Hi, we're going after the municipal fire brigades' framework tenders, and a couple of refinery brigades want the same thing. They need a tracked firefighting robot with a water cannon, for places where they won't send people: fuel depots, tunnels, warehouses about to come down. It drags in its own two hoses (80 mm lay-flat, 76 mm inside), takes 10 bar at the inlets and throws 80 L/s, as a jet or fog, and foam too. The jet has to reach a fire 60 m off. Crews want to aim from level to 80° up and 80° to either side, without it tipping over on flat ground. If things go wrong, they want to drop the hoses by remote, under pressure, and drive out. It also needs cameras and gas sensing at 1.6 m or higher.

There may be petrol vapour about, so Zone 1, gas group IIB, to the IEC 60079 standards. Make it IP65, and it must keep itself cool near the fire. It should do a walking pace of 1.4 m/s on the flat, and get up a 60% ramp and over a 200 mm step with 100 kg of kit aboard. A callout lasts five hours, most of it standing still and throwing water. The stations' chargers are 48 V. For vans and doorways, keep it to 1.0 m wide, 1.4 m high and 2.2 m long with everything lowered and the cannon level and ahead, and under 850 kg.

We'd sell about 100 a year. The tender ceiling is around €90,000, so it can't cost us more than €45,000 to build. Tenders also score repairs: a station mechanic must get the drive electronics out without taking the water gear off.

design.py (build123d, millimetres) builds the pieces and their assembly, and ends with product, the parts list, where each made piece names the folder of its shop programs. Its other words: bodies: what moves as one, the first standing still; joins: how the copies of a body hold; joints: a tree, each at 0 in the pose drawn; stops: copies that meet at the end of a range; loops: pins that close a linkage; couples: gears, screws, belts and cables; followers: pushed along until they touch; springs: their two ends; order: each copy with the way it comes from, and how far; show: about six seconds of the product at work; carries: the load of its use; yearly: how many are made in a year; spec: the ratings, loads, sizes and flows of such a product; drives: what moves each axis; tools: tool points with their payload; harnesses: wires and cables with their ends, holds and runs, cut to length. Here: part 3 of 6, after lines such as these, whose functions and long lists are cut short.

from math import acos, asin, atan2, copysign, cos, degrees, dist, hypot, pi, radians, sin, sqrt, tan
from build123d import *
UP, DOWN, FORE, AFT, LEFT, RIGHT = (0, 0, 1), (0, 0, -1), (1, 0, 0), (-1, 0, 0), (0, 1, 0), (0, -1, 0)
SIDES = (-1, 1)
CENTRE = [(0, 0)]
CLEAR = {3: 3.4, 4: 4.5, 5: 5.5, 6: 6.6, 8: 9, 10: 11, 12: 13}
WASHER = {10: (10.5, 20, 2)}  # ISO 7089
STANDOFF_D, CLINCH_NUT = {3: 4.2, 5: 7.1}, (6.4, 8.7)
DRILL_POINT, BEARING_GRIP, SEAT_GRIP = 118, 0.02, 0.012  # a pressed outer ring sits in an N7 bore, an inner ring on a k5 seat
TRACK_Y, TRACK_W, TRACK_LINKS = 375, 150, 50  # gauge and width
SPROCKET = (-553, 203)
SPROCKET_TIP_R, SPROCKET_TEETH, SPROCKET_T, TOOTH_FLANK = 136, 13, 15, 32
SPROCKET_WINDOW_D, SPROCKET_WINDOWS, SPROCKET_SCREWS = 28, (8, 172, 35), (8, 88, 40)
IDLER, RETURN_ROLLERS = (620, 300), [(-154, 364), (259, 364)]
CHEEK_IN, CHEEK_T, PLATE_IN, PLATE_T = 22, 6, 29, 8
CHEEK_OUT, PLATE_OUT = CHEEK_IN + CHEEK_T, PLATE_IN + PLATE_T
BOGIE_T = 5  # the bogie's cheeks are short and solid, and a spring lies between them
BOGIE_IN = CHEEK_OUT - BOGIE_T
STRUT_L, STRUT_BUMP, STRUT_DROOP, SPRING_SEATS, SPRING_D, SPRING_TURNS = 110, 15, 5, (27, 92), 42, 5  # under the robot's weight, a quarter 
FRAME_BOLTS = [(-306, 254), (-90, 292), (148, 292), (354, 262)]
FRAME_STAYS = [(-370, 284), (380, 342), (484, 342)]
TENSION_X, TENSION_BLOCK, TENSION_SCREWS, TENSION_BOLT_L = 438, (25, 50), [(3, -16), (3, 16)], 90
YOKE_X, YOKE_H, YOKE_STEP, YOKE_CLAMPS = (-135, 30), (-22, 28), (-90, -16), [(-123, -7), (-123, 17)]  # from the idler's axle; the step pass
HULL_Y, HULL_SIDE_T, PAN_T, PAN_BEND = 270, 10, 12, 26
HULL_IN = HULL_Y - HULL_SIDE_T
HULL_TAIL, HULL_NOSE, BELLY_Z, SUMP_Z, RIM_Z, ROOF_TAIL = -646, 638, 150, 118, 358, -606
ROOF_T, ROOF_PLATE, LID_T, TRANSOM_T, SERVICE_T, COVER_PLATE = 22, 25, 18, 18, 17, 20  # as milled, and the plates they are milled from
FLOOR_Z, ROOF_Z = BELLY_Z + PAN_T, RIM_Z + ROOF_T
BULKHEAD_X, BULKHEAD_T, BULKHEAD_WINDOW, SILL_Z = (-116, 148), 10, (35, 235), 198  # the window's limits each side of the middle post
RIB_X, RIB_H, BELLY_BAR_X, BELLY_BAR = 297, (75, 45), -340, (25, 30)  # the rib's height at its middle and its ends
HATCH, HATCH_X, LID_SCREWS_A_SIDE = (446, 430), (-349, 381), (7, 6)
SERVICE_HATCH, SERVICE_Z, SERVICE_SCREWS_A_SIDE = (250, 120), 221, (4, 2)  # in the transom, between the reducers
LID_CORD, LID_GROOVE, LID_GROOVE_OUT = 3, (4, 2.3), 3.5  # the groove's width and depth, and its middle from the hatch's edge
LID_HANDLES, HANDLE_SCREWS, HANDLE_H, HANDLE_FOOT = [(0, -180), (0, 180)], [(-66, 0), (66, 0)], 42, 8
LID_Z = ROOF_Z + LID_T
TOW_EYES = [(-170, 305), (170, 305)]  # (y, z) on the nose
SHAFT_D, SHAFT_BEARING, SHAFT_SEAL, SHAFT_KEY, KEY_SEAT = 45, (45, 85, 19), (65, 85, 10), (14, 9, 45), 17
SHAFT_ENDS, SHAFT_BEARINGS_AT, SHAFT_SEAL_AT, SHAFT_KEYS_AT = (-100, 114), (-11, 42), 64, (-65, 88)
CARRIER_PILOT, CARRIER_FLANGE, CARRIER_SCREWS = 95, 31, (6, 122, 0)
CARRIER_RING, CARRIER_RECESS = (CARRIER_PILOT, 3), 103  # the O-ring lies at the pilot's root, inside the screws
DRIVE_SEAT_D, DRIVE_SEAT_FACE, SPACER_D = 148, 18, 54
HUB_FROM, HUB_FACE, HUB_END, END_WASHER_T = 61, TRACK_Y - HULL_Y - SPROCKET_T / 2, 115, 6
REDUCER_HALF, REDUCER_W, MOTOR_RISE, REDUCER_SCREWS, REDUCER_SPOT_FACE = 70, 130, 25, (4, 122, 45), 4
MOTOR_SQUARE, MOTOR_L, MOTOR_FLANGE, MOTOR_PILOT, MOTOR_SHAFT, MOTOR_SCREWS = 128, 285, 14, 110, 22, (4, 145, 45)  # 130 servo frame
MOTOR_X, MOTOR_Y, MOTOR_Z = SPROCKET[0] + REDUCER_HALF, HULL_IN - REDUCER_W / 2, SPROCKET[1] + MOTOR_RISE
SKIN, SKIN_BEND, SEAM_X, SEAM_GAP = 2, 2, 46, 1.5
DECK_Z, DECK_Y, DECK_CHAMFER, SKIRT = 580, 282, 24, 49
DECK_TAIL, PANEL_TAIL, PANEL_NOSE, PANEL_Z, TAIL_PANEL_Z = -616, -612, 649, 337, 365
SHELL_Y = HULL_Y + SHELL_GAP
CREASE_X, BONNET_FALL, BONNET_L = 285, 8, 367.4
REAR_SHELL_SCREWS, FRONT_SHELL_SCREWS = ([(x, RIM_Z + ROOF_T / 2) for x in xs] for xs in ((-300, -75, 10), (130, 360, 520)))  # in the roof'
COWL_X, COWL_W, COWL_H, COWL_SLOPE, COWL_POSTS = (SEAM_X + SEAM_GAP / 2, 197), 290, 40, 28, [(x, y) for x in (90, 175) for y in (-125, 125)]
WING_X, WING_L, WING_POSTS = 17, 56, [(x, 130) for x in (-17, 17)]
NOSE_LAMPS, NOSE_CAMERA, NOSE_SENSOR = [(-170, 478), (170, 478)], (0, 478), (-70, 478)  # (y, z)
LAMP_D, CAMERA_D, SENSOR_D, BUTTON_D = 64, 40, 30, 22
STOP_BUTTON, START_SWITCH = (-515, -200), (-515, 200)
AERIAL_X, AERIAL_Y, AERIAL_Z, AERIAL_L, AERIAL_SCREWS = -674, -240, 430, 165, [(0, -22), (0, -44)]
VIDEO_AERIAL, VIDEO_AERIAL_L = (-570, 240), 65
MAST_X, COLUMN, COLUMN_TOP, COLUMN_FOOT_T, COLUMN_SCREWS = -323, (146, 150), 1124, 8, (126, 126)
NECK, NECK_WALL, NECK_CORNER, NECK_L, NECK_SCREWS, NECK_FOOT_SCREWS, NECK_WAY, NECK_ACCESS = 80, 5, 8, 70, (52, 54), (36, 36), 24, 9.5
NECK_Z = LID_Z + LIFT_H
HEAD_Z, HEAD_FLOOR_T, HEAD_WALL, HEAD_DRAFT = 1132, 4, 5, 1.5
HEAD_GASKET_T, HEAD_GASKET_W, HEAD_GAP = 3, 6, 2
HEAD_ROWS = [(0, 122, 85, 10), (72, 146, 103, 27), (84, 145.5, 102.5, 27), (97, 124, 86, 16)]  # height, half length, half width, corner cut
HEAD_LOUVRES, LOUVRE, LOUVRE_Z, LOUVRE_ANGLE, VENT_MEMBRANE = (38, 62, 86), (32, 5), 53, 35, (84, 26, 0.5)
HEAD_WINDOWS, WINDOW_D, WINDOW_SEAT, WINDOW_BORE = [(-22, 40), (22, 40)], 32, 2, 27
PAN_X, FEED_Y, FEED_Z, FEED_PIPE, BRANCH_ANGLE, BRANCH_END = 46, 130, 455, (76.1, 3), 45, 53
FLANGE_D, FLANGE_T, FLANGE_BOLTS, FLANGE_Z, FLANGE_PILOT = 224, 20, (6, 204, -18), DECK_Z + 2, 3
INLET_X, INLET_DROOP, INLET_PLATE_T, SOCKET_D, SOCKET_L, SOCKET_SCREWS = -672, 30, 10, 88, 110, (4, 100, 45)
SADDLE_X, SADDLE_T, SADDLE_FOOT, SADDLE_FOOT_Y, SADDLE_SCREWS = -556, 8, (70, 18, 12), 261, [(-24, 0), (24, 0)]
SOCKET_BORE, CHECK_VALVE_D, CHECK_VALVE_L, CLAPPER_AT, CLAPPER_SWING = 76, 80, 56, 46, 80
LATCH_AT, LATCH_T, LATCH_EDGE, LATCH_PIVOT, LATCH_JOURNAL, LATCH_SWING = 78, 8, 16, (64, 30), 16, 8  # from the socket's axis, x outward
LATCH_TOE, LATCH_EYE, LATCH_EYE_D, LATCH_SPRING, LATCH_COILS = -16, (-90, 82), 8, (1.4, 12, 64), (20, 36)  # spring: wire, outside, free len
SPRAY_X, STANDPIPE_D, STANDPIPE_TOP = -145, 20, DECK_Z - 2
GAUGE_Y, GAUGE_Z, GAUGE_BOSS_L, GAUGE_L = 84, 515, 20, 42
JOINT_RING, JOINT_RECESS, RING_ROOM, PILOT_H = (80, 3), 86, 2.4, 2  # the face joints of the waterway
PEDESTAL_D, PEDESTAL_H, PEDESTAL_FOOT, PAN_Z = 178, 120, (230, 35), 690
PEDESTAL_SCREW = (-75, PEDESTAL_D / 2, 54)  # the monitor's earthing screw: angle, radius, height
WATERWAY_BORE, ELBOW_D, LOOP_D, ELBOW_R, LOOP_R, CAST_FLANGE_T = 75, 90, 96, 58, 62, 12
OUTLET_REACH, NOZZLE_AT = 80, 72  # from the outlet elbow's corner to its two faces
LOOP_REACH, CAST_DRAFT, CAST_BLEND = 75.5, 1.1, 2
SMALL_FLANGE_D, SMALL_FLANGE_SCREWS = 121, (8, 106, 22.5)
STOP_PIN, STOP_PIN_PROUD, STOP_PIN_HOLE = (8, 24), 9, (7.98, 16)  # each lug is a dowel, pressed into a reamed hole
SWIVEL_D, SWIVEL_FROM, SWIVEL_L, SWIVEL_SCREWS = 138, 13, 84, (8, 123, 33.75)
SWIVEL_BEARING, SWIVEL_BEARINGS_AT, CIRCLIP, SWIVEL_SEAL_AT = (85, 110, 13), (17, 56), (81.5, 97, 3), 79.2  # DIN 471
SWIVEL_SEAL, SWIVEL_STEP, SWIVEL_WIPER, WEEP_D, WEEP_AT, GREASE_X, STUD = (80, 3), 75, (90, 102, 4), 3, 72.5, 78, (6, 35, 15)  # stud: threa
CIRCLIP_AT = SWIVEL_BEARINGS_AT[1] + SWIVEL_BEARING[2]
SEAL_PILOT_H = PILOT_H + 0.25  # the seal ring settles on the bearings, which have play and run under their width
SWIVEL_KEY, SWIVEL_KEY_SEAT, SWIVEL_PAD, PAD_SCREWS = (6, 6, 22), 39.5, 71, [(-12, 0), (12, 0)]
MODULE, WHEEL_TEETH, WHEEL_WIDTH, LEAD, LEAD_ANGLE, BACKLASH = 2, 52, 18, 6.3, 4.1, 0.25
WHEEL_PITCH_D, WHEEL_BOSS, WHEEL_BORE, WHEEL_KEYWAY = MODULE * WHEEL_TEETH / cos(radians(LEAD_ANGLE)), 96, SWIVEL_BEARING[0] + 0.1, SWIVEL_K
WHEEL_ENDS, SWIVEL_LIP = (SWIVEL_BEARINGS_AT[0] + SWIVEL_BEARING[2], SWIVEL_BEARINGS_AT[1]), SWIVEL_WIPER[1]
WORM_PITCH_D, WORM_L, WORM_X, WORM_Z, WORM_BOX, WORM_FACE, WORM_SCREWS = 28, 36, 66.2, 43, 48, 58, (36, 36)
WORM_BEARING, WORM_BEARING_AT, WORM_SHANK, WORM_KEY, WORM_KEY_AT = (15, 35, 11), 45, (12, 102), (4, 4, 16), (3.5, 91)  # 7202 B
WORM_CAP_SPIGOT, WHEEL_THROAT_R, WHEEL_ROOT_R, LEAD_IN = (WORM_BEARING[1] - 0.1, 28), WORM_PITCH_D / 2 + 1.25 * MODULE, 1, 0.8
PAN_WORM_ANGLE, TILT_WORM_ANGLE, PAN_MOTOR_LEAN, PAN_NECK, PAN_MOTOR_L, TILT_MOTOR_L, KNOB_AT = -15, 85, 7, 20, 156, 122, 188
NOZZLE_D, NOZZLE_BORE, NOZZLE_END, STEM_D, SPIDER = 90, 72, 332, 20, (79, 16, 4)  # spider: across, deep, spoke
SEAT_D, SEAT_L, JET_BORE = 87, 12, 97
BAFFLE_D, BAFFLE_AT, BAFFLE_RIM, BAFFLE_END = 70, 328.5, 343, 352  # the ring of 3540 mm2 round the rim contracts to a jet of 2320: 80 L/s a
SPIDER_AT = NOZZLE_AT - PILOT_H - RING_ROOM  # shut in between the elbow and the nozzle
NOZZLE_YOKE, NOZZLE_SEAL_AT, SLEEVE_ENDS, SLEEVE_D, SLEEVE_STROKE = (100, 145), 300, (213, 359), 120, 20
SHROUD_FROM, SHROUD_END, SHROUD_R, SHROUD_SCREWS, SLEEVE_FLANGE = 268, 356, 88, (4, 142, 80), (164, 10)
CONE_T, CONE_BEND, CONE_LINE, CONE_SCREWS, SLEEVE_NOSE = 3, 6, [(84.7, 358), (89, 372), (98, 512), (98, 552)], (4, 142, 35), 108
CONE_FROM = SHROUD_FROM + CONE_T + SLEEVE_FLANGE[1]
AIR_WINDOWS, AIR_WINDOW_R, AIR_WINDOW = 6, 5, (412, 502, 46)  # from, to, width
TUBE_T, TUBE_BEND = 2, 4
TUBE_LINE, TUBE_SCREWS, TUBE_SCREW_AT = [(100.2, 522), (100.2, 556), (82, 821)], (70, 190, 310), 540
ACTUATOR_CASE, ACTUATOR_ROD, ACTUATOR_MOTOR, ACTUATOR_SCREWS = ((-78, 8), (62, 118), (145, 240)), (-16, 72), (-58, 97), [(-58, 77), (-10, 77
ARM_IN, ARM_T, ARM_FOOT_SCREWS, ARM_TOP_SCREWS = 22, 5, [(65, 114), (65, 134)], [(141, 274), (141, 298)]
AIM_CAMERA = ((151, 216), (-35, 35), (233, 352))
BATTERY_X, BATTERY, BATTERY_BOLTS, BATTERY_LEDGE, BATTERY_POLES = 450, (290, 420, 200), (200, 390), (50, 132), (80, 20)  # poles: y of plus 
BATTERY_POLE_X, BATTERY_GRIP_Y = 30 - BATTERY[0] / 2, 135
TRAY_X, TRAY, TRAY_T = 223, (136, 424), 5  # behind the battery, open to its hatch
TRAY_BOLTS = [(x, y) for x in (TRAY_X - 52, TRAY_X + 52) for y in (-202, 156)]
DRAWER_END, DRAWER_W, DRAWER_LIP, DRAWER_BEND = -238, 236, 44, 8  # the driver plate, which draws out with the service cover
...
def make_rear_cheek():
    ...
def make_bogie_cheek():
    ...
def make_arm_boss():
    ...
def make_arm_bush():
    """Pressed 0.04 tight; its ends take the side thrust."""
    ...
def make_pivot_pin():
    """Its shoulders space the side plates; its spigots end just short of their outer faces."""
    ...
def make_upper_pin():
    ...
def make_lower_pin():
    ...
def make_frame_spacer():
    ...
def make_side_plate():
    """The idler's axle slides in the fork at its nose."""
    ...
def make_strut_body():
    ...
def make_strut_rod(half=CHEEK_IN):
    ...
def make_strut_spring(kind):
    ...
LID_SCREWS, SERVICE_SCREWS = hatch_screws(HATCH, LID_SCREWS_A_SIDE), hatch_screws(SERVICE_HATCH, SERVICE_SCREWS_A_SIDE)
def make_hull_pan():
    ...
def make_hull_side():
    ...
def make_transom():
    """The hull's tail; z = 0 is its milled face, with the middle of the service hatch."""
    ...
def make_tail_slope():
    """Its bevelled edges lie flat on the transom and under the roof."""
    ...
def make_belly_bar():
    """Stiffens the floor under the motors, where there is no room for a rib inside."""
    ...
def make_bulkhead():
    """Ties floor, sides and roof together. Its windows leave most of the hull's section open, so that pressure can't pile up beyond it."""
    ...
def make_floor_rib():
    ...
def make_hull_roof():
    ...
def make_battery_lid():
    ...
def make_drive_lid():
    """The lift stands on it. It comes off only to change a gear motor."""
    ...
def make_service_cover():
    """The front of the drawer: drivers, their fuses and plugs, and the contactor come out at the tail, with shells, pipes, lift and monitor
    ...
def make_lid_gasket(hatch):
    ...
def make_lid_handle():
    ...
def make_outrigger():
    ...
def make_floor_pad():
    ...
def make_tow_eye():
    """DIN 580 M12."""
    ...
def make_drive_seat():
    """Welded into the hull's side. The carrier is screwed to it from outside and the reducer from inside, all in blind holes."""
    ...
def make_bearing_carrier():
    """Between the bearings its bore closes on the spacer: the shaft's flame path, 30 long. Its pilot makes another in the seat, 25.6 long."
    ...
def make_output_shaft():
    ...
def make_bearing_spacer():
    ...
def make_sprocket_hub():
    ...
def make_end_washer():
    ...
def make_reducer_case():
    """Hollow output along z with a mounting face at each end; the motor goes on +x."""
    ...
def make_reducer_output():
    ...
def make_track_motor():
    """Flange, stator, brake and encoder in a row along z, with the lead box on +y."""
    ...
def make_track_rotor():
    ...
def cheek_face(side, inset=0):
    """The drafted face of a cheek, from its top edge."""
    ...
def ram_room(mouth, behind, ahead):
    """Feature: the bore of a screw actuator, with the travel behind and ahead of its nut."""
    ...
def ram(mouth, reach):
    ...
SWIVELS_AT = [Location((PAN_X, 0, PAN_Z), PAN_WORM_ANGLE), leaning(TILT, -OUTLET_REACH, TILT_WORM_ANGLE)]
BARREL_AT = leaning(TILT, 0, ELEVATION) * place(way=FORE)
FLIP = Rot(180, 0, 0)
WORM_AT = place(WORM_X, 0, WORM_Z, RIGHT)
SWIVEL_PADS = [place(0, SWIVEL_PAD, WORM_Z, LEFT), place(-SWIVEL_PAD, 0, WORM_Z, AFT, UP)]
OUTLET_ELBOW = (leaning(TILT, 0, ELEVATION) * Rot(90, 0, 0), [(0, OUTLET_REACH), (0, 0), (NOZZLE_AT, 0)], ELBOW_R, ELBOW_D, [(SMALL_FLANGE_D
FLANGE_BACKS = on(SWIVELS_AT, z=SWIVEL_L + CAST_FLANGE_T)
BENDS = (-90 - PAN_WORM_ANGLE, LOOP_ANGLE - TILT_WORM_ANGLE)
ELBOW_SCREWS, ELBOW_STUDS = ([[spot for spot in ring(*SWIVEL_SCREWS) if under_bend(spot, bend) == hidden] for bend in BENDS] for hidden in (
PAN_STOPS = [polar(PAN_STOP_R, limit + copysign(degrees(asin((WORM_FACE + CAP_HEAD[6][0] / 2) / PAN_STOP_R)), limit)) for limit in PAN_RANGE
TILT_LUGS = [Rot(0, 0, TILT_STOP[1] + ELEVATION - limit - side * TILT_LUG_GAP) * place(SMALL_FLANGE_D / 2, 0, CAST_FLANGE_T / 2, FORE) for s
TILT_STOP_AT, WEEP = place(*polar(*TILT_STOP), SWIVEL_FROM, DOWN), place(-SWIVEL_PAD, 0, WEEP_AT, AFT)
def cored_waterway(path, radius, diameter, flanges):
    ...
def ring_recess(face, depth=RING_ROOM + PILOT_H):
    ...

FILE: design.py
def make_outlet_elbow():
    at, path, *sizes = OUTLET_ELBOW
    with BuildPart() as elbow:
        cored_waterway(path, *sizes)
        for face in (SWIVELS_AT[1], BARREL_AT * Pos(0, 0, NOZZLE_AT)):
            ring_recess(at.inverse() * face)
            drill(6, CAST_FLANGE_T + 2, ring(*SMALL_FLANGE_SCREWS), at.inverse() * face)
    return elbow.part


def make_pedestal():
    """Its foot is piloted on the rim of the riser's flange, and screwed down from above."""
    seat, (foot_d, foot_h), waist = PAN_Z - FLANGE_Z, PEDESTAL_FOOT, PEDESTAL_D - 4
    recess = seat - RING_ROOM - PILOT_H
    with BuildPart() as pedestal:
        revolve(half_section([(foot_d, -FLANGE_PILOT, foot_h), (PEDESTAL_D, foot_h, 84), (waist, 84, 89), (PEDESTAL_D, 89, 100), (waist, 100, PEDESTAL_H)],
                             [(FLANGE_D + 0.5, -FLANGE_PILOT, 0), (118, 0, 3.2), (100, 3.2, 70, WATERWAY_BORE), (WATERWAY_BORE, 70, recess), (JOINT_RECESS, recess, seat),
                              (SMALL_FLANGE_D + 1, seat, PEDESTAL_H)], edge=0.8))
        countersink(10, foot_h, ring(*FLANGE_BOLTS), level(foot_h))
        tap(6, 15, ring(*SMALL_FLANGE_SCREWS), Location((0, 0, seat), PAN_WORM_ANGLE))
        tap(6, 12, PAN_STOPS, Location((0, 0, PEDESTAL_H), PAN_WORM_ANGLE))
        tap(6, 12, CENTRE, radial(*PEDESTAL_SCREW))
    return pedestal.part


def make_swivel_spigot():
    """The seal's land is stepped down, so the bearings pass it freely. The water's 5 kN shear the collar beyond the circlip with 7 MPa."""
    seat, groove, end = SWIVEL_BEARING[0] + SEAT_GRIP, CIRCLIP_AT + CIRCLIP[2] + 0.1, SWIVEL_L - 1.5
    with BuildPart() as spigot:
        revolve(half_section([(JOINT_RECESS - 0.1, -PILOT_H, 0), (SMALL_FLANGE_D, 0, CAST_FLANGE_T), (SWIVEL_WIPER[0], CAST_FLANGE_T, SWIVEL_BEARINGS_AT[0]), (seat, SWIVEL_BEARINGS_AT[0], CIRCLIP_AT),
                              (CIRCLIP[0], CIRCLIP_AT, groove), (seat, groove, SWIVEL_STEP), (SWIVEL_SEAL[0], SWIVEL_STEP, end - 1.5), (SWIVEL_SEAL[0], end - 1.5, end, SWIVEL_SEAL[0] - 1.5)],
                             [(WATERWAY_BORE - 3, -PILOT_H, end)]))
        slots(SWIVEL_KEY[2], SWIVEL_KEY[0], [(0, WORM_Z)], SWIVEL_KEY[1], 90, Plane.YZ.offset(SWIVEL_KEY_SEAT))
        countersink(6, CAST_FLANGE_T, ring(*SMALL_FLANGE_SCREWS), level(CAST_FLANGE_T))
        for lug in TILT_LUGS:
            drill(*STOP_PIN_HOLE, CENTRE, lug)
    return spigot.part

def make_swivel_housing():
    with BuildPart() as housing:
        with BuildSketch(level(SWIVEL_FROM)) as plan:
            Circle(SWIVEL_D / 2)
            add(outline([(20, -WORM_FACE), (WORM_X + WORM_BOX / 2, -WORM_FACE), (WORM_X + WORM_BOX / 2, WORM_FACE), (20, WORM_FACE)]))
            with PolarLocations(0, 2, 90, 180):
                add(outline([(50, -34), (SWIVEL_PAD, -19), (SWIVEL_PAD, 19), (50, 34)]))
            fillet([v for v in plan.vertices() if abs(hypot(v.X, v.Y) - SWIVEL_D / 2) < 0.01], 11)
        extrude(amount=SWIVEL_L - SWIVEL_FROM)
        boss(SWIVEL_LIP, SWIVEL_FROM, SWIVEL_L, mode=Mode.SUBTRACT)
        boss(SWIVEL_BEARING[1], SWIVEL_BEARINGS_AT[0], SWIVEL_L, mode=Mode.SUBTRACT)
        boss(WORM_BEARING[1], -WORM_FACE, WORM_FACE, face=WORM_AT, mode=Mode.SUBTRACT)
        lead_in(SWIVEL_BEARING[1], level(SWIVEL_L))
        tap(6, STUD[2] + 2, ring(*SWIVEL_SCREWS), level(SWIVEL_L))
        drill(6, 8, [(GREASE_X, 0)], level(SWIVEL_L))
        drill(5, SWIVEL_L - WORM_Z, [(GREASE_X, 0)], level(SWIVEL_L))
        drill(8, WORM_Z - SWIVEL_FROM, CENTRE, TILT_STOP_AT)
        drill(WEEP_D, 20, CENTRE, WEEP)
        for end in (WORM_AT, WORM_AT * FLIP):
            lead_in(WORM_BEARING[1], end * Pos(0, 0, WORM_FACE))
            tap(5, 13, corners(*WORM_SCREWS), end * Pos(0, 0, WORM_FACE))
        for pad in SWIVEL_PADS:
            tap(5, 10, PAD_SCREWS, pad)
    return housing.part


def make_circlip():
    bore, outside, thickness = CIRCLIP
    with BuildPart() as clip:
        boss(outside - 2, 0, thickness, [(-1, 0)])
        block((bore / 2 - 2, outside / 2), span(20), (0, thickness), 2)
        Hole(bore / 2)
        block((0, outside), span(4), (0, thickness), mode=Mode.SUBTRACT)
        drill(3.5, thickness, [((bore + outside) / 4, y) for y in span(12)], level(thickness))
    return clip.part


def make_seal_ring():
    """Retains the upper bearing's outer ring and seals on the spigot. A leak runs round its relieved rim to the housing's weep hole."""
    groove, land, floor = span(4, SWIVEL_SEAL_AT), SWIVEL_SEAL[0] + 0.2, SWIVEL_STEP + 0.5
    with BuildPart() as seal_ring:
        revolve(half_section([(SWIVEL_BEARING[1] - 2, CIRCLIP_AT, SWIVEL_STEP), (SWIVEL_BEARING[1] - 0.06, SWIVEL_STEP, SWIVEL_L), (JOINT_RECESS - 0.1, SWIVEL_L, SWIVEL_L + SEAL_PILOT_H)],
                             [(103, CIRCLIP_AT, floor), (land, floor, groove[0]), (SWIVEL_SEAL[0] + 5, *groove), (land, groove[1], SWIVEL_L - 1.2), (WATERWAY_BORE, SWIVEL_L - 1.2, SWIVEL_L + SEAL_PILOT_H)], edge=0.3))
        drill(WEEP_D, 22, CENTRE, WEEP)
    return seal_ring.part


def throat(z):
    """How far the wheel's gaps draw back, at a height from its middle."""
    return WHEEL_THROAT_R - sqrt(WHEEL_THROAT_R ** 2 - z ** 2)


def gap_flank(count):
    """Points up one involute flank of the wheel's gap that faces +x."""
    pitch = WHEEL_PITCH_D / 2
    base, radii = pitch * cos(radians(20)), [pitch + MODULE * (2.35 * k / (count - 1) - 1.25) for k in range(count)]
    involute = lambda r: tan(acos(base / r)) - acos(base / r)
    return [polar(r, 90 / WHEEL_TEETH + degrees(involute(r) - involute(pitch) + BACKLASH / 2 / pitch)) for r in radii]


def tooth_gap(z):
    flanks = [[(x, way * y) for x, y in gap_flank(3)] for way in SIDES]
    with BuildSketch(Plane((throat(z), 0, z))) as gap:
        with BuildLine():
            for flank, end in zip(flanks, (0, 2)):
                ThreePointArc(*flank)
                Line(flanks[0][end], flanks[1][end])
        make_face()
        fillet(gap.vertices().sort_by(Axis.X)[:2], WHEEL_ROOT_R)
    return gap.sketch


def make_worm_wheel():
    """Throated: each gap curves round the worm, so the flanks bear along a line."""
    with BuildPart() as gap:
        loft([tooth_gap(k * (WHEEL_WIDTH + 1) / 6) for k in range(-3, 4)])
    with BuildPart() as wheel:
        boss(WHEEL_PITCH_D + 2 * MODULE, *span(WHEEL_WIDTH, WORM_Z))
        with PolarLocations(0, WHEEL_TEETH):
            add(Location((0, 0, WORM_Z), (-LEAD_ANGLE, 0, 0)) * gap.part, mode=Mode.SUBTRACT)
        boss(WHEEL_BOSS, *WHEEL_ENDS)
        boss(WHEEL_BORE, *WHEEL_ENDS, mode=Mode.SUBTRACT)
        block((0, WHEEL_KEYWAY), span(SWIVEL_KEY[0]), WHEEL_ENDS, mode=Mode.SUBTRACT)
    return wheel.part


def worm_blank(stock=0):
    tip, seat, journal = WORM_PITCH_D + 2 * MODULE, WORM_BEARING[0] + SEAT_GRIP + 2 * stock, WORM_BEARING_AT + WORM_BEARING[2]
    return half_section([(seat, -journal, -WORM_BEARING_AT), (20, -WORM_BEARING_AT, -WORM_L / 2), (tip, *span(WORM_L)), (20, WORM_L / 2, WORM_BEARING_AT),
                         (seat, WORM_BEARING_AT, journal), (WORM_SHANK[0], journal, WORM_SHANK[1])])


def make_worm():
    """One start, right hand; at 4.1 degrees of lead it locks itself."""
    root, over = WORM_PITCH_D / 2 - 1.25 * MODULE, WORM_PITCH_D / 2 + 1.25 * MODULE
    half = lambda r: LEAD / 4 + (r - WORM_PITCH_D / 2) * tan(radians(20))
    with BuildPart() as groove:
        with BuildLine() as turn:
            Helix(LEAD, LEAD, WORM_PITCH_D / 2)
        sweep(outline([(root, -half(root)), (over, -half(over)), (over, half(over)), (root, half(root))], Plane.XZ), turn.wire(), is_frenet=True)
    with BuildPart() as worm:
        revolve(worm_blank())
        for k in range(-4, 4):
            add(Pos(0, 0, k * LEAD) * groove.part, mode=Mode.SUBTRACT)
        slots(WORM_KEY[2], WORM_KEY[0], [(0, WORM_KEY_AT[1])], WORM_KEY[1], 90, Plane.YZ.offset(WORM_KEY_AT[0]))
    return worm.part


def make_worm_cap():
    with BuildPart() as cap:
        block(span(WORM_BOX), span(WORM_BOX), (0, 5), 6)
        boss(WORM_CAP_SPIGOT[0], -2, 0)
        boss(WORM_CAP_SPIGOT[1], -2, 0, mode=Mode.SUBTRACT)
        countersink(5, 5, corners(*WORM_SCREWS), level(5))
    return cap.part


def gear_motor(neck, can, aim):
    """A right-angle gear motor with a hollow output along z."""
    with BuildPart() as barrel:
        revolve(half_section(can, edge=1.5))
    with BuildPart() as motor:
        block(span(WORM_BOX), span(WORM_BOX), (0, neck + WORM_BOX), 6)
        boss(WORM_CAP_SPIGOT[0], -2, 0)
        add(place(z=neck + WORM_BOX / 2 + 2, way=(*polar(1, aim), 0), along=UP) * barrel.part)
        boss(22.1, -2, neck + WORM_BOX, mode=Mode.SUBTRACT)
        boss(36.1, neck + 13.9, neck + 34.1, mode=Mode.SUBTRACT)
        drill(CLEAR[5], neck + WORM_BOX, corners(*WORM_SCREWS), level(neck + WORM_BOX))
    return motor.part


def gear_motor_output(neck):
    revolve(half_section([(22, neck + 2, neck + 14), (36, neck + 14, neck + 34), (22, neck + 34, neck + WORM_BOX + 2)], edge=0))
    depth = (0, WORM_SHANK[1] - WORM_FACE + 1)
    boss(WORM_SHANK[0], *depth, mode=Mode.SUBTRACT)
    block((0, WORM_KEY_AT[0] + WORM_KEY[1] + 0.3), span(WORM_KEY[0]), depth, mode=Mode.SUBTRACT)


def make_pan_motor():
    return gear_motor(PAN_NECK, [(42, 20, PAN_MOTOR_L - 22, 58), (62, PAN_MOTOR_L - 22, PAN_MOTOR_L)], 180 - PAN_MOTOR_LEAN)


def make_tilt_motor():
    return gear_motor(0, [(42, 20, 34), (50, 34, TILT_MOTOR_L - 16), (54, TILT_MOTOR_L - 16, TILT_MOTOR_L)], 0)


def make_pan_output():
    with BuildPart() as output:
        gear_motor_output(PAN_NECK)
    return output.part


def make_tilt_output():
    """With the shaft of the hand override."""
    with BuildPart() as output:
        gear_motor_output(0)
        boss(11, WORM_BOX, KNOB_AT - 14)
        block(span(7), span(7), (KNOB_AT - 14, KNOB_AT + 8))
    return output.part


KNOB_SCREW = place(10, 0, -5, FORE)


def make_hand_knob():
    with BuildPart() as knob:
        revolve(half_section([(20, -14, 4), (62, 4, 18)], edge=3))
        drill(22, 14, ring(5, 68), level(18))
        block(span(7), span(7), (-14, 8), mode=Mode.SUBTRACT)
        drill(4, 7, CENTRE, KNOB_SCREW)
    return knob.part


def make_nozzle_body():
    start, step, groove, seat = NOZZLE_AT - PILOT_H, SPIDER_AT + SPIDER[1], span(4, NOZZLE_SEAL_AT), NOZZLE_END - SEAT_L
    with BuildPart() as body:
        revolve(half_section([(JOINT_RECESS - 0.1, start, NOZZLE_AT), (SMALL_FLANGE_D, NOZZLE_AT, NOZZLE_AT + CAST_FLANGE_T), (NOZZLE_D - 0.1, NOZZLE_AT + CAST_FLANGE_T, groove[0]),
                              (85, *groove), (NOZZLE_D - 0.1, groove[1], NOZZLE_END)],
                             [(SPIDER[0] + 0.3, start, step), (NOZZLE_BORE, step, seat), (NOZZLE_BORE, seat, NOZZLE_END, SEAT_D)]))
        countersink(6, CAST_FLANGE_T, ring(*SMALL_FLANGE_SCREWS), level(NOZZLE_AT + CAST_FLANGE_T))
    return body.part


def spider_blank():
    return half_section([(SPIDER[0], 0, SPIDER[1])], [(12.2, 0, SPIDER[1])], edge=0)


def spider_windows():
    with BuildSketch() as windows:
        Circle(NOZZLE_BORE / 2)
        Circle(STEM_D / 2, mode=Mode.SUBTRACT)
        with PolarLocations(NOZZLE_BORE / 3, 3, 60):
            Rectangle(NOZZLE_BORE / 2, SPIDER[2], mode=Mode.SUBTRACT)
        fillet(windows.vertices(), 4.5)
    return windows.sketch


def make_spider():
    """Carries the baffle's stem on three thin vanes, which also straighten the flow."""
    with BuildPart() as spider:
        revolve(spider_blank())
        extrude(spider_windows(), SPIDER[1], dir=UP, mode=Mode.SUBTRACT)
    return spider.part


def make_baffle_stem():
    ends = (SPIDER_AT + SPIDER[1], BAFFLE_AT)
    with BuildPart() as stem:
        boss(STEM_D, *ends)
        for face in (place(z=ends[0], way=DOWN), level(ends[1])):
            tap(12, 22, CENTRE, face)
    return stem.part


def make_baffle():
    """Spreads the water into a cone over the nozzle's seat."""
    with BuildPart() as baffle:
        revolve(half_section([(STEM_D, BAFFLE_AT, BAFFLE_RIM, BAFFLE_D), (BAFFLE_D, BAFFLE_RIM, BAFFLE_END)], [(CLEAR[12], BAFFLE_AT, BAFFLE_END)]))
    return baffle.part


def make_nozzle_sleeve():
    """Forward it turns the cone of water into a jet. A little way back it gives the narrow cone for foam, which meets the barrel beyond its air windows; right back, with the barrel off, wide fog."""
    face, flare = SHROUD_FROM + CONE_T, NOZZLE_END + 4
    with BuildPart() as sleeve:
        revolve(half_section([(SLEEVE_D, SLEEVE_ENDS[0], face), (SLEEVE_FLANGE[0], face, CONE_FROM), (SLEEVE_NOSE, CONE_FROM, SLEEVE_ENDS[1])],
                             [(NOZZLE_D, SLEEVE_ENDS[0], NOZZLE_END), (NOZZLE_D, NOZZLE_END, flare, JET_BORE), (JET_BORE, flare, SLEEVE_ENDS[1])], edge=1))
        drill(6, SLEEVE_FLANGE[1], ring(*SHROUD_SCREWS), level(CONE_FROM))
        drill(CLEAR[5], SLEEVE_FLANGE[1], ring(*CONE_SCREWS), level(CONE_FROM))
        countersink(6, SLEEVE_FLANGE[1], [ACTUATOR_ROD], level(CONE_FROM))
    return sleeve.part


YOKE_SET_SCREWS = [Location((0, 0, sum(NOZZLE_YOKE) / 2), angle) * place(NOZZLE_D / 2 - 0.05, way=FORE) for angle in (225, 305)]


def make_nozzle_yoke():
    start, end = NOZZLE_YOKE
    with BuildPart() as yoke:
        with BuildSketch(level(start)) as plan:
            add(band([(0, 0, 56), *[(*screw, 14) for screw in ACTUATOR_SCREWS[::-1]]]))
            add(outline([(40, -ARM_IN), (74, -ARM_IN, 2), (74, ARM_IN, 2), (40, ARM_IN)]))
            fillet([v for v in plan.vertices() if abs(abs(v.Y) - ARM_IN) < 0.01 and v.X < 60], 6.5)
            Circle(NOZZLE_D / 2, mode=Mode.SUBTRACT)
        extrude(amount=end - start)
        drill(CLEAR[6], end - start, ACTUATOR_SCREWS, level(end))
        for face in ARMS_AT:
            tap(5, 12, CENTRE, face)
        for screw in YOKE_SET_SCREWS:
            boss(8, -1, 12, face=screw, mode=Mode.SUBTRACT)
    return yoke.part


def arm_faces(spots):
    return [place(x, side * ARM_IN, z, outward(side)) for side in SIDES for x, z in spots]


ARMS_AT = arm_faces(ARM_FOOT_SCREWS)


def make_camera_arm():
    with BuildPart() as arm:
        extrude(outline([(57, 104, 3), (72, 104, 8), (134, 196, 60), (150, 245), (150, 310, 4), (128, 310, 4), (111, 212, 50), (57, 144, 8)]), ARM_T)
        drill(CLEAR[5], ARM_T, ARM_FOOT_SCREWS + ARM_TOP_SCREWS, level(ARM_T))
        slots(24, 6, [(89, 157), (109, 184)], ARM_T, 53)
    return arm.part


def make_aim_camera():
    xs, ys, zs = AIM_CAMERA
    with BuildPart() as camera:
        block(xs, ys, zs, 5)
        block((132, xs[0]), span(2 * ARM_IN), (zs[0] + 20, zs[1] - 6))
        boss(10, *span(ys[1] - ys[0] + 6), [(x, 314) for x in (162, 178)], Plane.XZ)  # the screws of its case
        drill(48, 6, [(sum(xs) / 2, 0)], level(zs[1]))
        for face in arm_faces(ARM_TOP_SCREWS):
            drill(5, 10, CENTRE, face)
    return camera.part


ACTUATOR_MOUTH = place(*ACTUATOR_ROD, ACTUATOR_CASE[2][1])


def make_nozzle_actuator():
    with BuildPart() as case:
        block(*ACTUATOR_CASE, 8)
        boss(38, ACTUATOR_CASE[2][1], 304, [ACTUATOR_MOTOR])
        boss(6, 0, 1.5, corners(60, 76), place(sum(ACTUATOR_CASE[0]) / 2, ACTUATOR_CASE[1][1], sum(ACTUATOR_CASE[2]) / 2, LEFT))  # its cover's screws
        ram_room(ACTUATOR_MOUTH, SLEEVE_STROKE, 0)
        boss(6, NOZZLE_YOKE[1], NOZZLE_YOKE[1] + 12, ACTUATOR_SCREWS, mode=Mode.SUBTRACT)
    return case.part


def make_nozzle_rod():
    with BuildPart() as rod:
        ram(ACTUATOR_MOUTH, SHROUD_FROM - ACTUATOR_CASE[2][1])
        drill(6, 15, [ACTUATOR_ROD], level(SHROUD_FROM))
    return rod.part


def radial(angle, radius, z):
    return Location((0, 0, z), angle) * place(radius, way=FORE)


def make_nozzle_shroud():
    """Spun. It guards the bare nozzle, and is the socket of the foam barrel."""
    face = level(SHROUD_FROM + CONE_T)
    with BuildPart() as shroud:
        revolve(bent_section([(SLEEVE_D / 2 + 0.2, SHROUD_FROM), (SHROUD_R, SHROUD_FROM), (SHROUD_R, SHROUD_END)], CONE_T, CONE_BEND, Plane.XZ))
        drill(CLEAR[6], CONE_T, [*ring(*SHROUD_SCREWS), ACTUATOR_ROD], face)
        drill(CLEAR[5], CONE_T, ring(*CONE_SCREWS), face)
    return shroud.part


def make_foam_cone():
    """Spun; the windows draw in air. With its four thumb screws undone, the barrel pulls off forward."""
    start, end, width = AIR_WINDOW
    with BuildPart() as cone:
        revolve(bent_section([(SLEEVE_NOSE / 2 + 0.3, CONE_FROM), (CONE_LINE[0][0], CONE_FROM), *CONE_LINE], CONE_T, CONE_BEND, Plane.XZ))
        for k in range(AIR_WINDOWS):
            block(span(width), (start, end), (0, 30), AIR_WINDOW_R, radial(360 * k / AIR_WINDOWS, 75, 0), Mode.SUBTRACT)
        drill(CLINCH_NUT[0], CONE_T, ring(*CONE_SCREWS), level(CONE_FROM + CONE_T))
        for angle in TUBE_SCREWS:
            drill(CLEAR[5], CONE_T + 1, CENTRE, radial(angle, CONE_LINE[-1][0], TUBE_SCREW_AT))
    return cone.part


def make_foam_tube():
    """Spun, with a plain mouth that the foam leaves freely."""
    with BuildPart() as tube:
        revolve(bent_section(TUBE_LINE, TUBE_T, TUBE_BEND, Plane.XZ))
        for angle in TUBE_SCREWS:
            drill(CLEAR[5], TUBE_T + 1, CENTRE, radial(angle, TUBE_LINE[0][0], TUBE_SCREW_AT))
    return tube.part


# ---- Electrics


def ear_holes(length):
    return [(side * (length / 2 + 6), 0) for side in SIDES]


def unit_screws(units):
    return [polar(reach, turn, (x, y)) for x, y, length, _, _, turn in units.values() for reach, _ in ear_holes(length)]


def cased_unit(unit):
    """Feature: a bought unit's case with a screw ear at each end."""
    length, width, height = unit[2:5]
    block(span(length), span(width), (0, height), 4)
    block(span(length + 24), span(16), (0, UNIT_EAR), 5)
    drill(CLEAR[4], UNIT_EAR, ear_holes(length), level(UNIT_EAR))
    return level(height)


STUDS = {"Contactor": [(0, -14), (0, 14)], "Main fuse": [(32, 0), (-32, 0)], "Branch fuse": [(-22, 0)], "Minus bar": [(44, 0), (16, 0), (-14, 0), (-44, 0)]}


def make_studded_unit(name):
    with BuildPart() as unit:
        boss(8, 0, 16, STUDS[name], cased_unit(UNITS[name]))
    return unit.part


def make_plain_unit(unit):
    with BuildPart() as case:
        cased_unit(unit)
    return case.part


def make_finned_unit(unit):
    length, width, height = unit[2:5]
    with BuildPart() as case:
        cased_unit(unit)
        with Locations(*[(0, side * width / 2, z) for side in SIDES for z in range(10, height - 6, 8)]):
            Box(length, 8, 4, mode=Mode.SUBTRACT)
    return case.part


def make_thermal_camera():
    unit = HEAD_UNITS["Thermal camera"]
    with BuildPart() as camera:
        cased_unit(unit)
        boss(26, 0, 3, HEAD_WINDOWS, Plane.XZ.offset(unit[3] / 2))
    return camera.part


def make_gas_detector():
    with BuildPart() as detector:
        boss(20, 0, 12, [(x, y) for x in (-30, 0, 30) for y in (-12, 12)], cased_unit(HEAD_UNITS["Gas detector"]))
    return detector.part


def make_window():
    with BuildPart() as window:
        boss(WINDOW_D, 0, 3)
    return window.part


def make_battery():
    length, width, height = BATTERY
    with BuildPart() as battery:
        block(span(length), span(width), (0, height), 10)
        for x, y in corners(*BATTERY_BOLTS):
            block(span(28, x), span(56, copysign(width / 2, y)), (TRAY_T, height), 8, mode=Mode.SUBTRACT)
        block((-length / 2, BATTERY_LEDGE[0] - length / 2), (-20, 120), (BATTERY_LEDGE[1], height), mode=Mode.SUBTRACT)
        boss(8, 0, 16, [(BATTERY_POLE_X, y) for y in BATTERY_POLES], level(BATTERY_LEDGE[1]))
        drill(CLEAR[8], TRAY_T, corners(*BATTERY_BOLTS), level(TRAY_T))
        for side in SIDES:
            block(span(120), span(70, side * BATTERY_GRIP_Y), (height - 45, height), 10, mode=Mode.SUBTRACT)
            boss(16, *span(120), [(side * BATTERY_GRIP_Y, height - 9)], Plane.YZ)
    return battery.part


def make_tray():
    with BuildPart() as tray:
        block(span(TRAY[0], TRAY_X), span(TRAY[1]), (0, TRAY_T), 8)
        drill(CLEAR[8], TRAY_T, TRAY_BOLTS, level(TRAY_T))
        drill(4, TRAY_T, unit_screws(TRAY_UNITS), level(TRAY_T))
        drill(STANDOFF_D[3], TRAY_T, BOARD_HOLES, Location((TRAY_X, BOARD_Y, TRAY_T), 90))
    return tray.part


def make_driver_plate():
    """The drawer: its lip is screwed to the service cover, and its far end slides on the hull's floor."""
    with BuildPart() as plate:
        extrude(bent_section([(HULL_TAIL, DRAWER_LIP), (HULL_TAIL, 0), (DRAWER_END, 0)], TRAY_T, DRAWER_BEND, Plane.XZ), DRAWER_W / 2, both=True)
        drill(CLEAR[6], TRAY_T, DRAWER_SCREWS, Pos(0, 0, -FLOOR_Z) * SERVICE_AT)
        drill(4, TRAY_T, unit_screws(DRAWER_UNITS | DRIVER_UNITS), level(TRAY_T))
        for at, _ in LOOM_CLAMPS_AT.values():
            drill(5, TRAY_T, CENTRE, Pos(0, 0, -FLOOR_Z) * at)
    return plate.part


def make_controller_board():
    with BuildPart() as board:
        block(span(BOARD[0]), span(BOARD[1]), (0, BOARD[2]))
        drill(3.2, BOARD[2], BOARD_HOLES, level(BOARD[2]))
    return board.part


def make_gland(cable):
    """Its seal is drawn shut on the cable."""
    with BuildPart() as gland:
        revolve(half_section([(GLAND_THREAD[0], -GLAND_L, 5.5), (21, 5.5, 19), (21, 19, 25, 15)], edge=0))
        hexagon(19, 0, 3.5)
        Hole(cable / 2 + 0.1)
    return gland.part


def make_roof_socket(barrel):
    with BuildPart() as socket:
        revolve(half_section([(13, -ROOF_T, -GLAND_L), (GLAND_THREAD[0], -GLAND_L, 0), (barrel, 0, ROOF_SOCKET_H)], edge=0))
        hexagon(19, 0, 4)
    return socket.part


def make_panel_nut(thread):
    with BuildPart() as nut:
        hexagon(thread + 6, 0, 4)
        Hole(thread / 2)
    return nut.part


def make_lamp():
    with BuildPart() as lamp:
        revolve(half_section([(LAMP_D - 6, -55, -16), (LAMP_D, -16, 0), (LAMP_D + 12, 0, 5), (LAMP_D, 5, 8, 36)]))
    return lamp.part


def make_nose_camera():
    with BuildPart() as camera:
        revolve(half_section([(CAMERA_D - 4, -60, -16), (CAMERA_D, -16, 0), (CAMERA_D + 12, 0, 6)]))
        drill(28, 3, CENTRE, level(6))
    return camera.part


def make_obstacle_sensor():
    with BuildPart() as sensor:
        revolve(half_section([(SENSOR_D - 4, -50, -16), (SENSOR_D, -16, 0), (SENSOR_D + 8, 0, 5)]))
    return sensor.part


def make_stop_button():
    with BuildPart() as button:
        revolve(half_section([(BUTTON_D - 2, -40, -16), (BUTTON_D, -16, 0), (30, 0, 5), (20, 5, 10), (40, 10, 16), (40, 16, 21, 22)]))
    return button.part


def make_start_switch():
    with BuildPart() as switch:
        revolve(half_section([(BUTTON_D - 2, -40, -16), (BUTTON_D, -16, 0), (30, 0, 8)]))
        block(span(26), span(6), (8, 20), 2)
    return switch.part


def make_isolator():
    with BuildPart() as isolator:
        revolve(half_section([(FITTING_THREAD[0] - 2, -50, -16), (FITTING_THREAD[0], -16, 0), (56, 0, 10)]))
        block(span(50), span(10), (10, 26), 4)
    return isolator.part


def make_charge_socket():
    with BuildPart() as socket:
        revolve(half_section([(FITTING_THREAD[0] - 4, -36, -16), (FITTING_THREAD[0], -16, 0), (52, 0, 5), (46, 5, 22)], edge=1))
    return socket.part


def make_aerial():
    with BuildPart() as aerial:
        revolve(half_section([(16, -16, 0), (22, 0, 6), (13, 6, 90, 10), (10, 90, 140, 4), (3, 140, AERIAL_L)], edge=0))
    return aerial.part


def make_video_aerial():
    with BuildPart() as aerial:
        revolve(half_section([(16, -16, 0), (20, 0, 3), (4, 3, VIDEO_AERIAL_L, 2)], edge=0))
    return aerial.part


def make_junction_box():
    length, width, depth = JUNCTION_BOX
    with BuildPart() as box:
        block(span(length), span(width, -12), (0, depth), 8)
        drill(CLEAR[5], depth, PAD_SCREWS, level(depth))
        drill(10, depth - 12, PAD_SCREWS, level(depth))
    return box.part


def clip_eye(cable):
    """The middle of a P-clip's loop, from its screw."""
    return (cable / 2 + 9.5, 0, cable / 2 + 2.5)


def make_cable_clip(cable):
    eye = place(*clip_eye(cable), LEFT)
    with BuildPart() as clip:
        block((-6, eye.position.X), span(12), (0, 2))
        boss(cable + 4.8, -6, 6, face=eye)
        boss(cable + 0.1, -6, 6, face=eye, mode=Mode.SUBTRACT)
        drill(CLEAR[5], 2, CENTRE, level(2))
    return clip.part


def make_tie_mount():
    with BuildPart() as mount:
        block(span(20), span(20), (0, 1.5), 2)
        block(span(10), span(8), (1.5, TIE_MOUNT_H))
        block(span(6), span(8), (1.5, 3.5), mode=Mode.SUBTRACT)
    return mount.part


def in_track(spots, width=0):
    """Places in both tracks, z to the right."""
    return [place(x, side * TRACK_Y - width, z, RIGHT) for side in SIDES for x, z in spots]


def both_faces(spots, width=0):
    """Places on the inner and the outer face of both track frames, z pointing away from the frame."""
    return [place(x, side * (TRACK_Y + face * width), z, outward(side * face)) for side in SIDES for face in SIDES for x, z in spots]


def plate_pairs(spots, inner, thickness):
    return [p * Pos(0, 0, z) for p in in_track(spots) for z in (inner, -inner - thickness)]


def tension_line(x):
    return [place(x, side * TRACK_Y, IDLER[1], AFT) for side in SIDES]


def struts_of(kind):
    return [at for at, its in zip(STRUTS_AT, STRUT_KINDS) if its == kind]


HOME = [Location()]
WHEEL_SPOTS = ROAD_WHEELS + ROLLERS + [IDLER]
WHEELS_AT = both_faces(WHEEL_SPOTS)
STRUTS_AT = [Location((x, side * TRACK_Y, z), (0, 90 - angle, 0)) for side in SIDES for _, (x, z), angle in STRUTS]
PLATE_SCREWS = PIVOTS + FRAME_STAYS + [shifted(IDLER, clamp) for clamp in YOKE_CLAMPS]
UPPER_SCREWS = STRUT_HEADS + [shifted((TENSION_X, IDLER[1]), screw) for screw in TENSION_SCREWS]
SHAFTS_AT = [place(SPROCKET[0], side * HULL_Y, SPROCKET[1], outward(side), AFT) for side in SIDES]
MOTORS_AT = [place(MOTOR_X, side * MOTOR_Y, MOTOR_Z, FORE) for side in SIDES]
SERVICE_AT = place(HULL_TAIL, 0, SERVICE_Z, AFT, RIGHT)
LIDS_AT = [place(x, 0, LID_Z - LID_T) for x in HATCH_X]
HANDLES_AT = on(LIDS_AT[1:], LID_HANDLES, LID_T)
FLOOR_PADS = corners(*BATTERY_BOLTS, BATTERY_X) + TRAY_BOLTS


def on_sides(width, thickness):
    return [place(y=y, way=RIGHT) for y in (-width, width + thickness)]


def side_screws(spots, width):
    return [place(x, side * width, z, outward(side)) for side in SIDES for x, z in spots]


SHELL_PADS_AT = side_screws(REAR_SHELL_SCREWS + FRONT_SHELL_SCREWS, HULL_Y)
DECK_AT, BONNET_AT = place(z=DECK_Z), Location((CREASE_X, 0, DECK_Z), (0, BONNET_FALL, 0))
WINGS_AT = [Location((WING_X, 0, DECK_Z), angle) for angle in (180, 0)]
POSTS_AT = on([DECK_AT], COWL_POSTS) + on(WINGS_AT, WING_POSTS)
TAIL_AT, NOSE_AT = place(PANEL_TAIL, way=FORE), place(PANEL_NOSE, way=FORE)
COLUMN_FRONT_AT = place(MAST_X + COLUMN[0] / 2 - SKIN, 0, DECK_Z, FORE)
BRACKET_FOOT_AT = TAIL_AT * Pos(AERIAL_Y, AERIAL_Z)
AERIAL_AT, VIDEO_AERIAL_AT = place(AERIAL_X, AERIAL_Y, AERIAL_Z), place(*VIDEO_AERIAL, DECK_Z)
LIFT_AT, NECK_AT, TURNTABLE_AT, HEAD_AT = (place(MAST_X, 0, z) for z in (LID_Z, NECK_Z, NECK_Z + NECK, HEAD_Z))
HEAD_SHELL_AT = HEAD_AT * Pos(0, 0, HEAD_GAP)
VENTS_AT = on([HEAD_SHELL_AT * cheek_face(side, HEAD_WALL).location for side in SIDES], [(end * HEAD_LOUVRES[1], LOUVRE_Z - HEAD_ROWS[1][0] - HEAD_WALL / 2) for end in SIDES])
INLET_AT = place(INLET_X, 0, FEED_Z, (-1, 0, -tan(radians(INLET_DROOP))), RIGHT) * Pos(0, 0, INLET_PLATE_T)
SOCKETS_AT = on([INLET_AT], [(-side * FEED_Y, 0) for side in SIDES])
RISER_FOOT_AT = place(PAN_X, 0, ROOF_Z)

SPRAYS_AT, GAUGE_AT = [place(SPRAY_X, side * FEED_Y, STANDPIPE_TOP) for side in SIDES], place(PAN_X, GAUGE_Y, GAUGE_Z, LEFT)
SADDLE_FEET_AT = [place(SADDLE_X, side * SADDLE_FOOT_Y, ROOF_Z) for side in SIDES]
CLAPPERS_AT = [at * Location((0, 0, CLAPPER_AT), angle) for at in SOCKETS_AT for angle in (0, 180)]
LATCHES_AT = [SOCKETS_AT[0] * Pos(0, 0, LATCH_AT), SOCKETS_AT[1] * Location((0, 0, LATCH_AT + LATCH_T), (0, 180, 0))]
LATCH_SPRING_AT = INLET_AT * place(0, LATCH_EYE[1], LATCH_AT + LATCH_T / 2, FORE, UP)

WORMS_AT = [SWIVELS_AT[0] * WORM_AT, SWIVELS_AT[1] * WORM_AT * FLIP]
GEAR_MOTORS_AT, WORM_CAPS_AT = on(WORMS_AT, z=WORM_FACE), on(WORMS_AT, z=-WORM_FACE, flip=True)
WORM_BEARINGS_AT = [worm * end * Pos(0, 0, WORM_BEARING_AT) for worm in WORMS_AT for end in (Location(), FLIP)]
SWIVEL_BEARINGS = [swivel * Pos(0, 0, z) for swivel in SWIVELS_AT for z in SWIVEL_BEARINGS_AT]
TUBE_SCREWS_AT = [BARREL_AT * radial(angle, TUBE_LINE[0][0], TUBE_SCREW_AT) for angle in TUBE_SCREWS]
RING_SEAT, UPPER_RING_SEAT = PILOT_H + RING_ROOM / 2, (SEAL_PILOT_H + PILOT_H + RING_ROOM) / 2
JOINT_RINGS_AT = [*on(SWIVELS_AT, z=-RING_SEAT), *on(SWIVELS_AT, z=SWIVEL_L + UPPER_RING_SEAT), *on([BARREL_AT], z=NOZZLE_AT - RING_SEAT)]
ELBOW_SCREWS_AT = [p for back, spots in zip(FLANGE_BACKS, ELBOW_SCREWS) for p in on([back], spots)]
ELBOW_STUDS_AT = [p for at, spots in zip(SWIVELS_AT, ELBOW_STUDS) for p in on([at], spots, SWIVEL_L + STUD[1] - STUD[2])]
ELBOW_NUTS_AT = [back * Location((x, y, (5 - abs(y * cos(radians(bend)) - x * sin(radians(bend)))) * tan(radians(CAST_DRAFT))), bend)
                 for back, bend, spots in zip(FLANGE_BACKS, BENDS, ELBOW_STUDS) for x, y in spots]


def unit_place(unit, base):
    return base * Location((*unit[:2], 0), unit[5])


UNITS_AT = {name: unit_place(unit, base) for units, base in ((TRAY_UNITS, place(z=TRAY_Z)), (DRAWER_UNITS, place(z=DRAWER_Z)), (HEAD_UNITS, HEAD_AT)) for name, unit in units.items()}
DRIVERS_AT = [unit_place(unit, place(z=DRAWER_Z)) for unit in DRIVER_UNITS.values()]
UNIT_SCREWS_AT = [on([base], unit_screws(units), UNIT_EAR) for units, base in ((TRAY_UNITS, place(z=TRAY_Z)), (DRAWER_UNITS | DRIVER_UNITS, place(z=DRAWER_Z)), (HEAD_UNITS, HEAD_AT))]
LOOM_CLAMPS_AT = {name: [Location((x, side * (y - clip_eye(diameter)[0]), z), side * 90) for x, y, z in ((*LOOM_CLAMP, DRAWER_Z), (BULKHEAD_X[0], SILL_CLAMP_Y, SILL_Z))] for name, (diameter, side) in LOOMS.items()}
BATTERY_AT, BOARD_AT = place(BATTERY_X, 0, PAD_TOP), Location((TRAY_X, BOARD_Y, PAD_TOP + BOARD_POST), 90)
*LAMPS_AT, NOSE_CAMERA_AT, SENSOR_AT = on([NOSE_AT], [*NOSE_LAMPS, NOSE_CAMERA, NOSE_SENSOR], SKIN)
BUTTONS_AT = on([DECK_AT], [STOP_BUTTON, START_SWITCH])
REAR_FITTINGS_AT = on([SERVICE_AT], REAR_FITTINGS, SERVICE_T)
TRUNKS = ("mast", "mast signal")
ROOF_SOCKETS = {"stop": "Roof socket-1", "start": "Roof socket-2", "left aerial": "Aerial socket-1", "monitor": "Monitor socket-1", "monitor signal": "Signal socket-1"}
THIN_GLANDS = [name for name in ROOF_GLANDS if name not in (*TRUNKS, *ROOF_SOCKETS)]
*ROOF_SOCKETS_AT, AERIAL_SOCKET_AT, MONITOR_SOCKET_AT, SIGNAL_SOCKET_AT = on(HOME, [ROOF_GLANDS[name] for name in ROOF_SOCKETS], ROOF_Z)
JUNCTION_AT, CLIP_AT = SWIVELS_AT[0] * SWIVEL_PADS[0], SWIVELS_AT[1] * SWIVEL_PADS[1] * Pos(*PAD_SCREWS[0])
TIE_SEATS = {**dict.fromkeys(("Drive lid-1", "Battery lid-1"), place(z=LID_Z)), **dict.fromkeys(("Servo driver-1", "Servo driver-2"), place(z=DRAWER_Z + DRIVER_UNITS[1][4])),
             "Rear panel-1": place(y=-SHELL_Y, way=LEFT), "Rear panel-2": place(y=SHELL_Y, way=RIGHT), "Swivel housing-1": SWIVELS_AT[0] * place(WORM_X + WORM_BOX / 2, way=FORE)}
TIES_AT = {name: TIE_SEATS[seat] * Location((x, y, 0), angle) for name, (seat, x, y, angle) in TIES.items()}

if __name__ == "__main__":
    assembly = Compound(children=[
        *copies(make_hull_pan(), HOME),  # Hull pan
        *copies(make_hull_side(), [place(y=y, way=RIGHT) for y in (-HULL_IN, HULL_Y)]),  # Hull side
        *copies(make_bulkhead(), [place(x, way=FORE) for x in BULKHEAD_X]),  # Bulkhead
        place(RIB_X, way=FORE) * make_floor_rib(),  # Floor rib-1
        SERVICE_AT * make_transom(),  # Transom-1
        Location((ROOF_TAIL, 0, RIM_Z), (0, -45, 0)) * make_tail_slope(),  # Tail slope-1
        *copies(make_belly_bar(), HOME),  # Belly bar
        *copies(make_drive_seat(), SHAFTS_AT),  # Drive seat
        place(z=RIM_Z) * make_hull_roof(),  # Hull roof-1
        *copies(make_outrigger(), [place(x, side * HULL_Y, z, outward(side)) for side in SIDES for x, z in FRAME_BOLTS]),  # Outrigger
        *copies(make_floor_pad(), on(HOME, FLOOR_PADS, FLOOR_Z)),  # Floor pad
        *copies(make_tow_eye(), on([place(HULL_NOSE, way=FORE)], TOW_EYES)),  # Tow eye
        *copies(make_nut(12, 6), on([place(HULL_NOSE, way=FORE)], TOW_EYES, -PAN_T, flip=True)),  # Tow nut
        SERVICE_AT * make_service_cover(),  # Service cover-1
        *copies(make_cap_screw(8, 25), on([SERVICE_AT], SERVICE_SCREWS, SERVICE_T)),  # Service screw
        SERVICE_AT * Pos(0, 0, LID_GROOVE[1] / 2) * make_lid_gasket(SERVICE_HATCH),  # Service gasket-1
        *copies(make_lid_gasket(HATCH), on(LIDS_AT, z=LID_GROOVE[1] / 2)),  # Lid gasket
        LIDS_AT[0] * make_drive_lid(),  # Drive lid-1
        LIDS_AT[1] * make_battery_lid(),  # Battery lid-1
        *copies(make_lid_handle(), HANDLES_AT),  # Lid handle
        *copies(make_cap_screw(8, 16), on(HANDLES_AT, HANDLE_SCREWS, HANDLE_FOOT)),  # Handle screw
        *copies(make_plain_ring(*WASHER[10]), on(LIDS_AT, LID_SCREWS, LID_T)),  # Lid washer
        *copies(make_cap_screw(10, 30), on(LIDS_AT, LID_SCREWS, LID_T + WASHER[10][2])),  # Lid screw
        *copies(make_bearing_carrier(), SHAFTS_AT),  # Bearing carrier
        *copies(make_o_ring(*CARRIER_RING), on(SHAFTS_AT, z=DRIVE_SEAT_FACE - RING_ROOM / 2)),  # Carrier seal
        *copies(make_cap_screw(10, 25), on(SHAFTS_AT, ring(*CARRIER_SCREWS), CARRIER_FLANGE)),  # Carrier screw
        *copies(make_output_shaft(), SHAFTS_AT),  # Output shaft
        *copies(make_key(*SHAFT_KEY), [p * Pos(KEY_SEAT, 0, z) for p in SHAFTS_AT for z in SHAFT_KEYS_AT]),  # Shaft key
        *copies(make_inner_ring(*SHAFT_BEARING), [p * Pos(0, 0, z) for p in SHAFTS_AT for z in SHAFT_BEARINGS_AT]),  # Shaft bearing inner
        *copies(make_outer_ring(*SHAFT_BEARING), [p * Pos(0, 0, z) for p in SHAFTS_AT for z in SHAFT_BEARINGS_AT]),  # Shaft bearing outer
        *copies(make_bearing_spacer(), SHAFTS_AT),  # Bearing spacer
        *copies(make_plain_ring(*SHAFT_SEAL), on(SHAFTS_AT, z=SHAFT_SEAL_AT)),  # Shaft seal
        *copies(make_sprocket_hub(), SHAFTS_AT),  # Sprocket hub
        *copies(make_end_washer(), on(SHAFTS_AT, z=HUB_END)),  # End washer
        *copies(make_cap_screw(12, 30), on(SHAFTS_AT, z=HUB_END + END_WASHER_T)),  # End bolt
        *copies(make_sprocket(), on(SHAFTS_AT, z=HUB_FACE)),  # Sprocket
        *copies(make_cap_screw(8, 25), on(SHAFTS_AT, ring(*SPROCKET_SCREWS), HUB_FACE + SPROCKET_T)),  # Sprocket screw
        *copies(make_reducer_case(), [place(SPROCKET[0], side * MOTOR_Y, SPROCKET[1], RIGHT) for side in SIDES]),  # Reducer case
        *copies(make_reducer_output(), on(SHAFTS_AT, z=MOTOR_Y - HULL_Y)),  # Reducer output
        *copies(make_cap_screw(10, 140), on(SHAFTS_AT, ring(*REDUCER_SCREWS), REDUCER_SPOT_FACE - REDUCER_W - HULL_SIDE_T, flip=True)),  # Reducer screw
        *copies(make_track_motor(), MOTORS_AT),  # Track motor
        *copies(make_track_rotor(), MOTORS_AT),  # Track rotor
        *copies(make_cap_screw(8, 25), on(MOTORS_AT, ring(*MOTOR_SCREWS), MOTOR_FLANGE)),  # Motor screw
        *copies(make_track(), in_track(CENTRE)),  # Track
        *copies(make_side_plate(), plate_pairs(CENTRE, PLATE_IN, PLATE_T)),  # Side plate
        *copies(make_frame_spacer(), in_track(FRAME_BOLTS)),  # Frame spacer
        *copies(make_cap_screw(12, 100), [place(x, side * (TRACK_Y + PLATE_OUT), z, outward(side)) for side in SIDES for x, z in FRAME_BOLTS]),  # Frame bolt
        *copies(make_pivot_pin(), in_track(PIVOTS + FRAME_STAYS)),  # Pivot pin
        *copies(make_collar_screw(10, 20), both_faces(PLATE_SCREWS, PLATE_OUT)),  # Plate screw
        *copies(make_upper_pin(), in_track(STRUT_HEADS)),  # Upper pin
        *copies(make_collar_screw(8, 20), both_faces(UPPER_SCREWS, PLATE_OUT)),  # Upper screw
        *copies(make_lower_pin(), in_track(STRUT_FEET)),  # Lower pin
        *copies(make_collar_screw(8, 12), both_faces(STRUT_FEET, CHEEK_OUT)),  # Lower screw
        *copies(make_rear_cheek(), plate_pairs(PIVOTS[:1], CHEEK_IN, CHEEK_T)),  # Rear cheek
        *copies(make_arm_cheek(), plate_pairs(PIVOTS[1:-1], CHEEK_IN, CHEEK_T)),  # Arm cheek
        *copies(make_bogie_cheek(), plate_pairs(PIVOTS[-1:], BOGIE_IN, BOGIE_T)),  # Bogie cheek
        *copies(make_arm_boss(), in_track(PIVOTS)),  # Arm boss
        *copies(make_arm_bush(), in_track(PIVOTS)),  # Arm bush
        *copies(make_strut_body(), struts_of("Rear strut")),  # Rear strut body
        *copies(make_strut_rod(), struts_of("Rear strut")),  # Rear strut rod
        *copies(make_strut_spring("Rear strut"), on(struts_of("Rear strut"), z=SPRING_SEATS[0])),  # Rear strut spring
        *copies(make_strut_body(), struts_of("Strut")),  # Strut body
        *copies(make_strut_rod(), struts_of("Strut")),  # Strut rod
        *copies(make_strut_spring("Strut"), on(struts_of("Strut"), z=SPRING_SEATS[0])),  # Strut spring
        *copies(make_strut_body(), struts_of("Bogie strut")),  # Bogie strut body
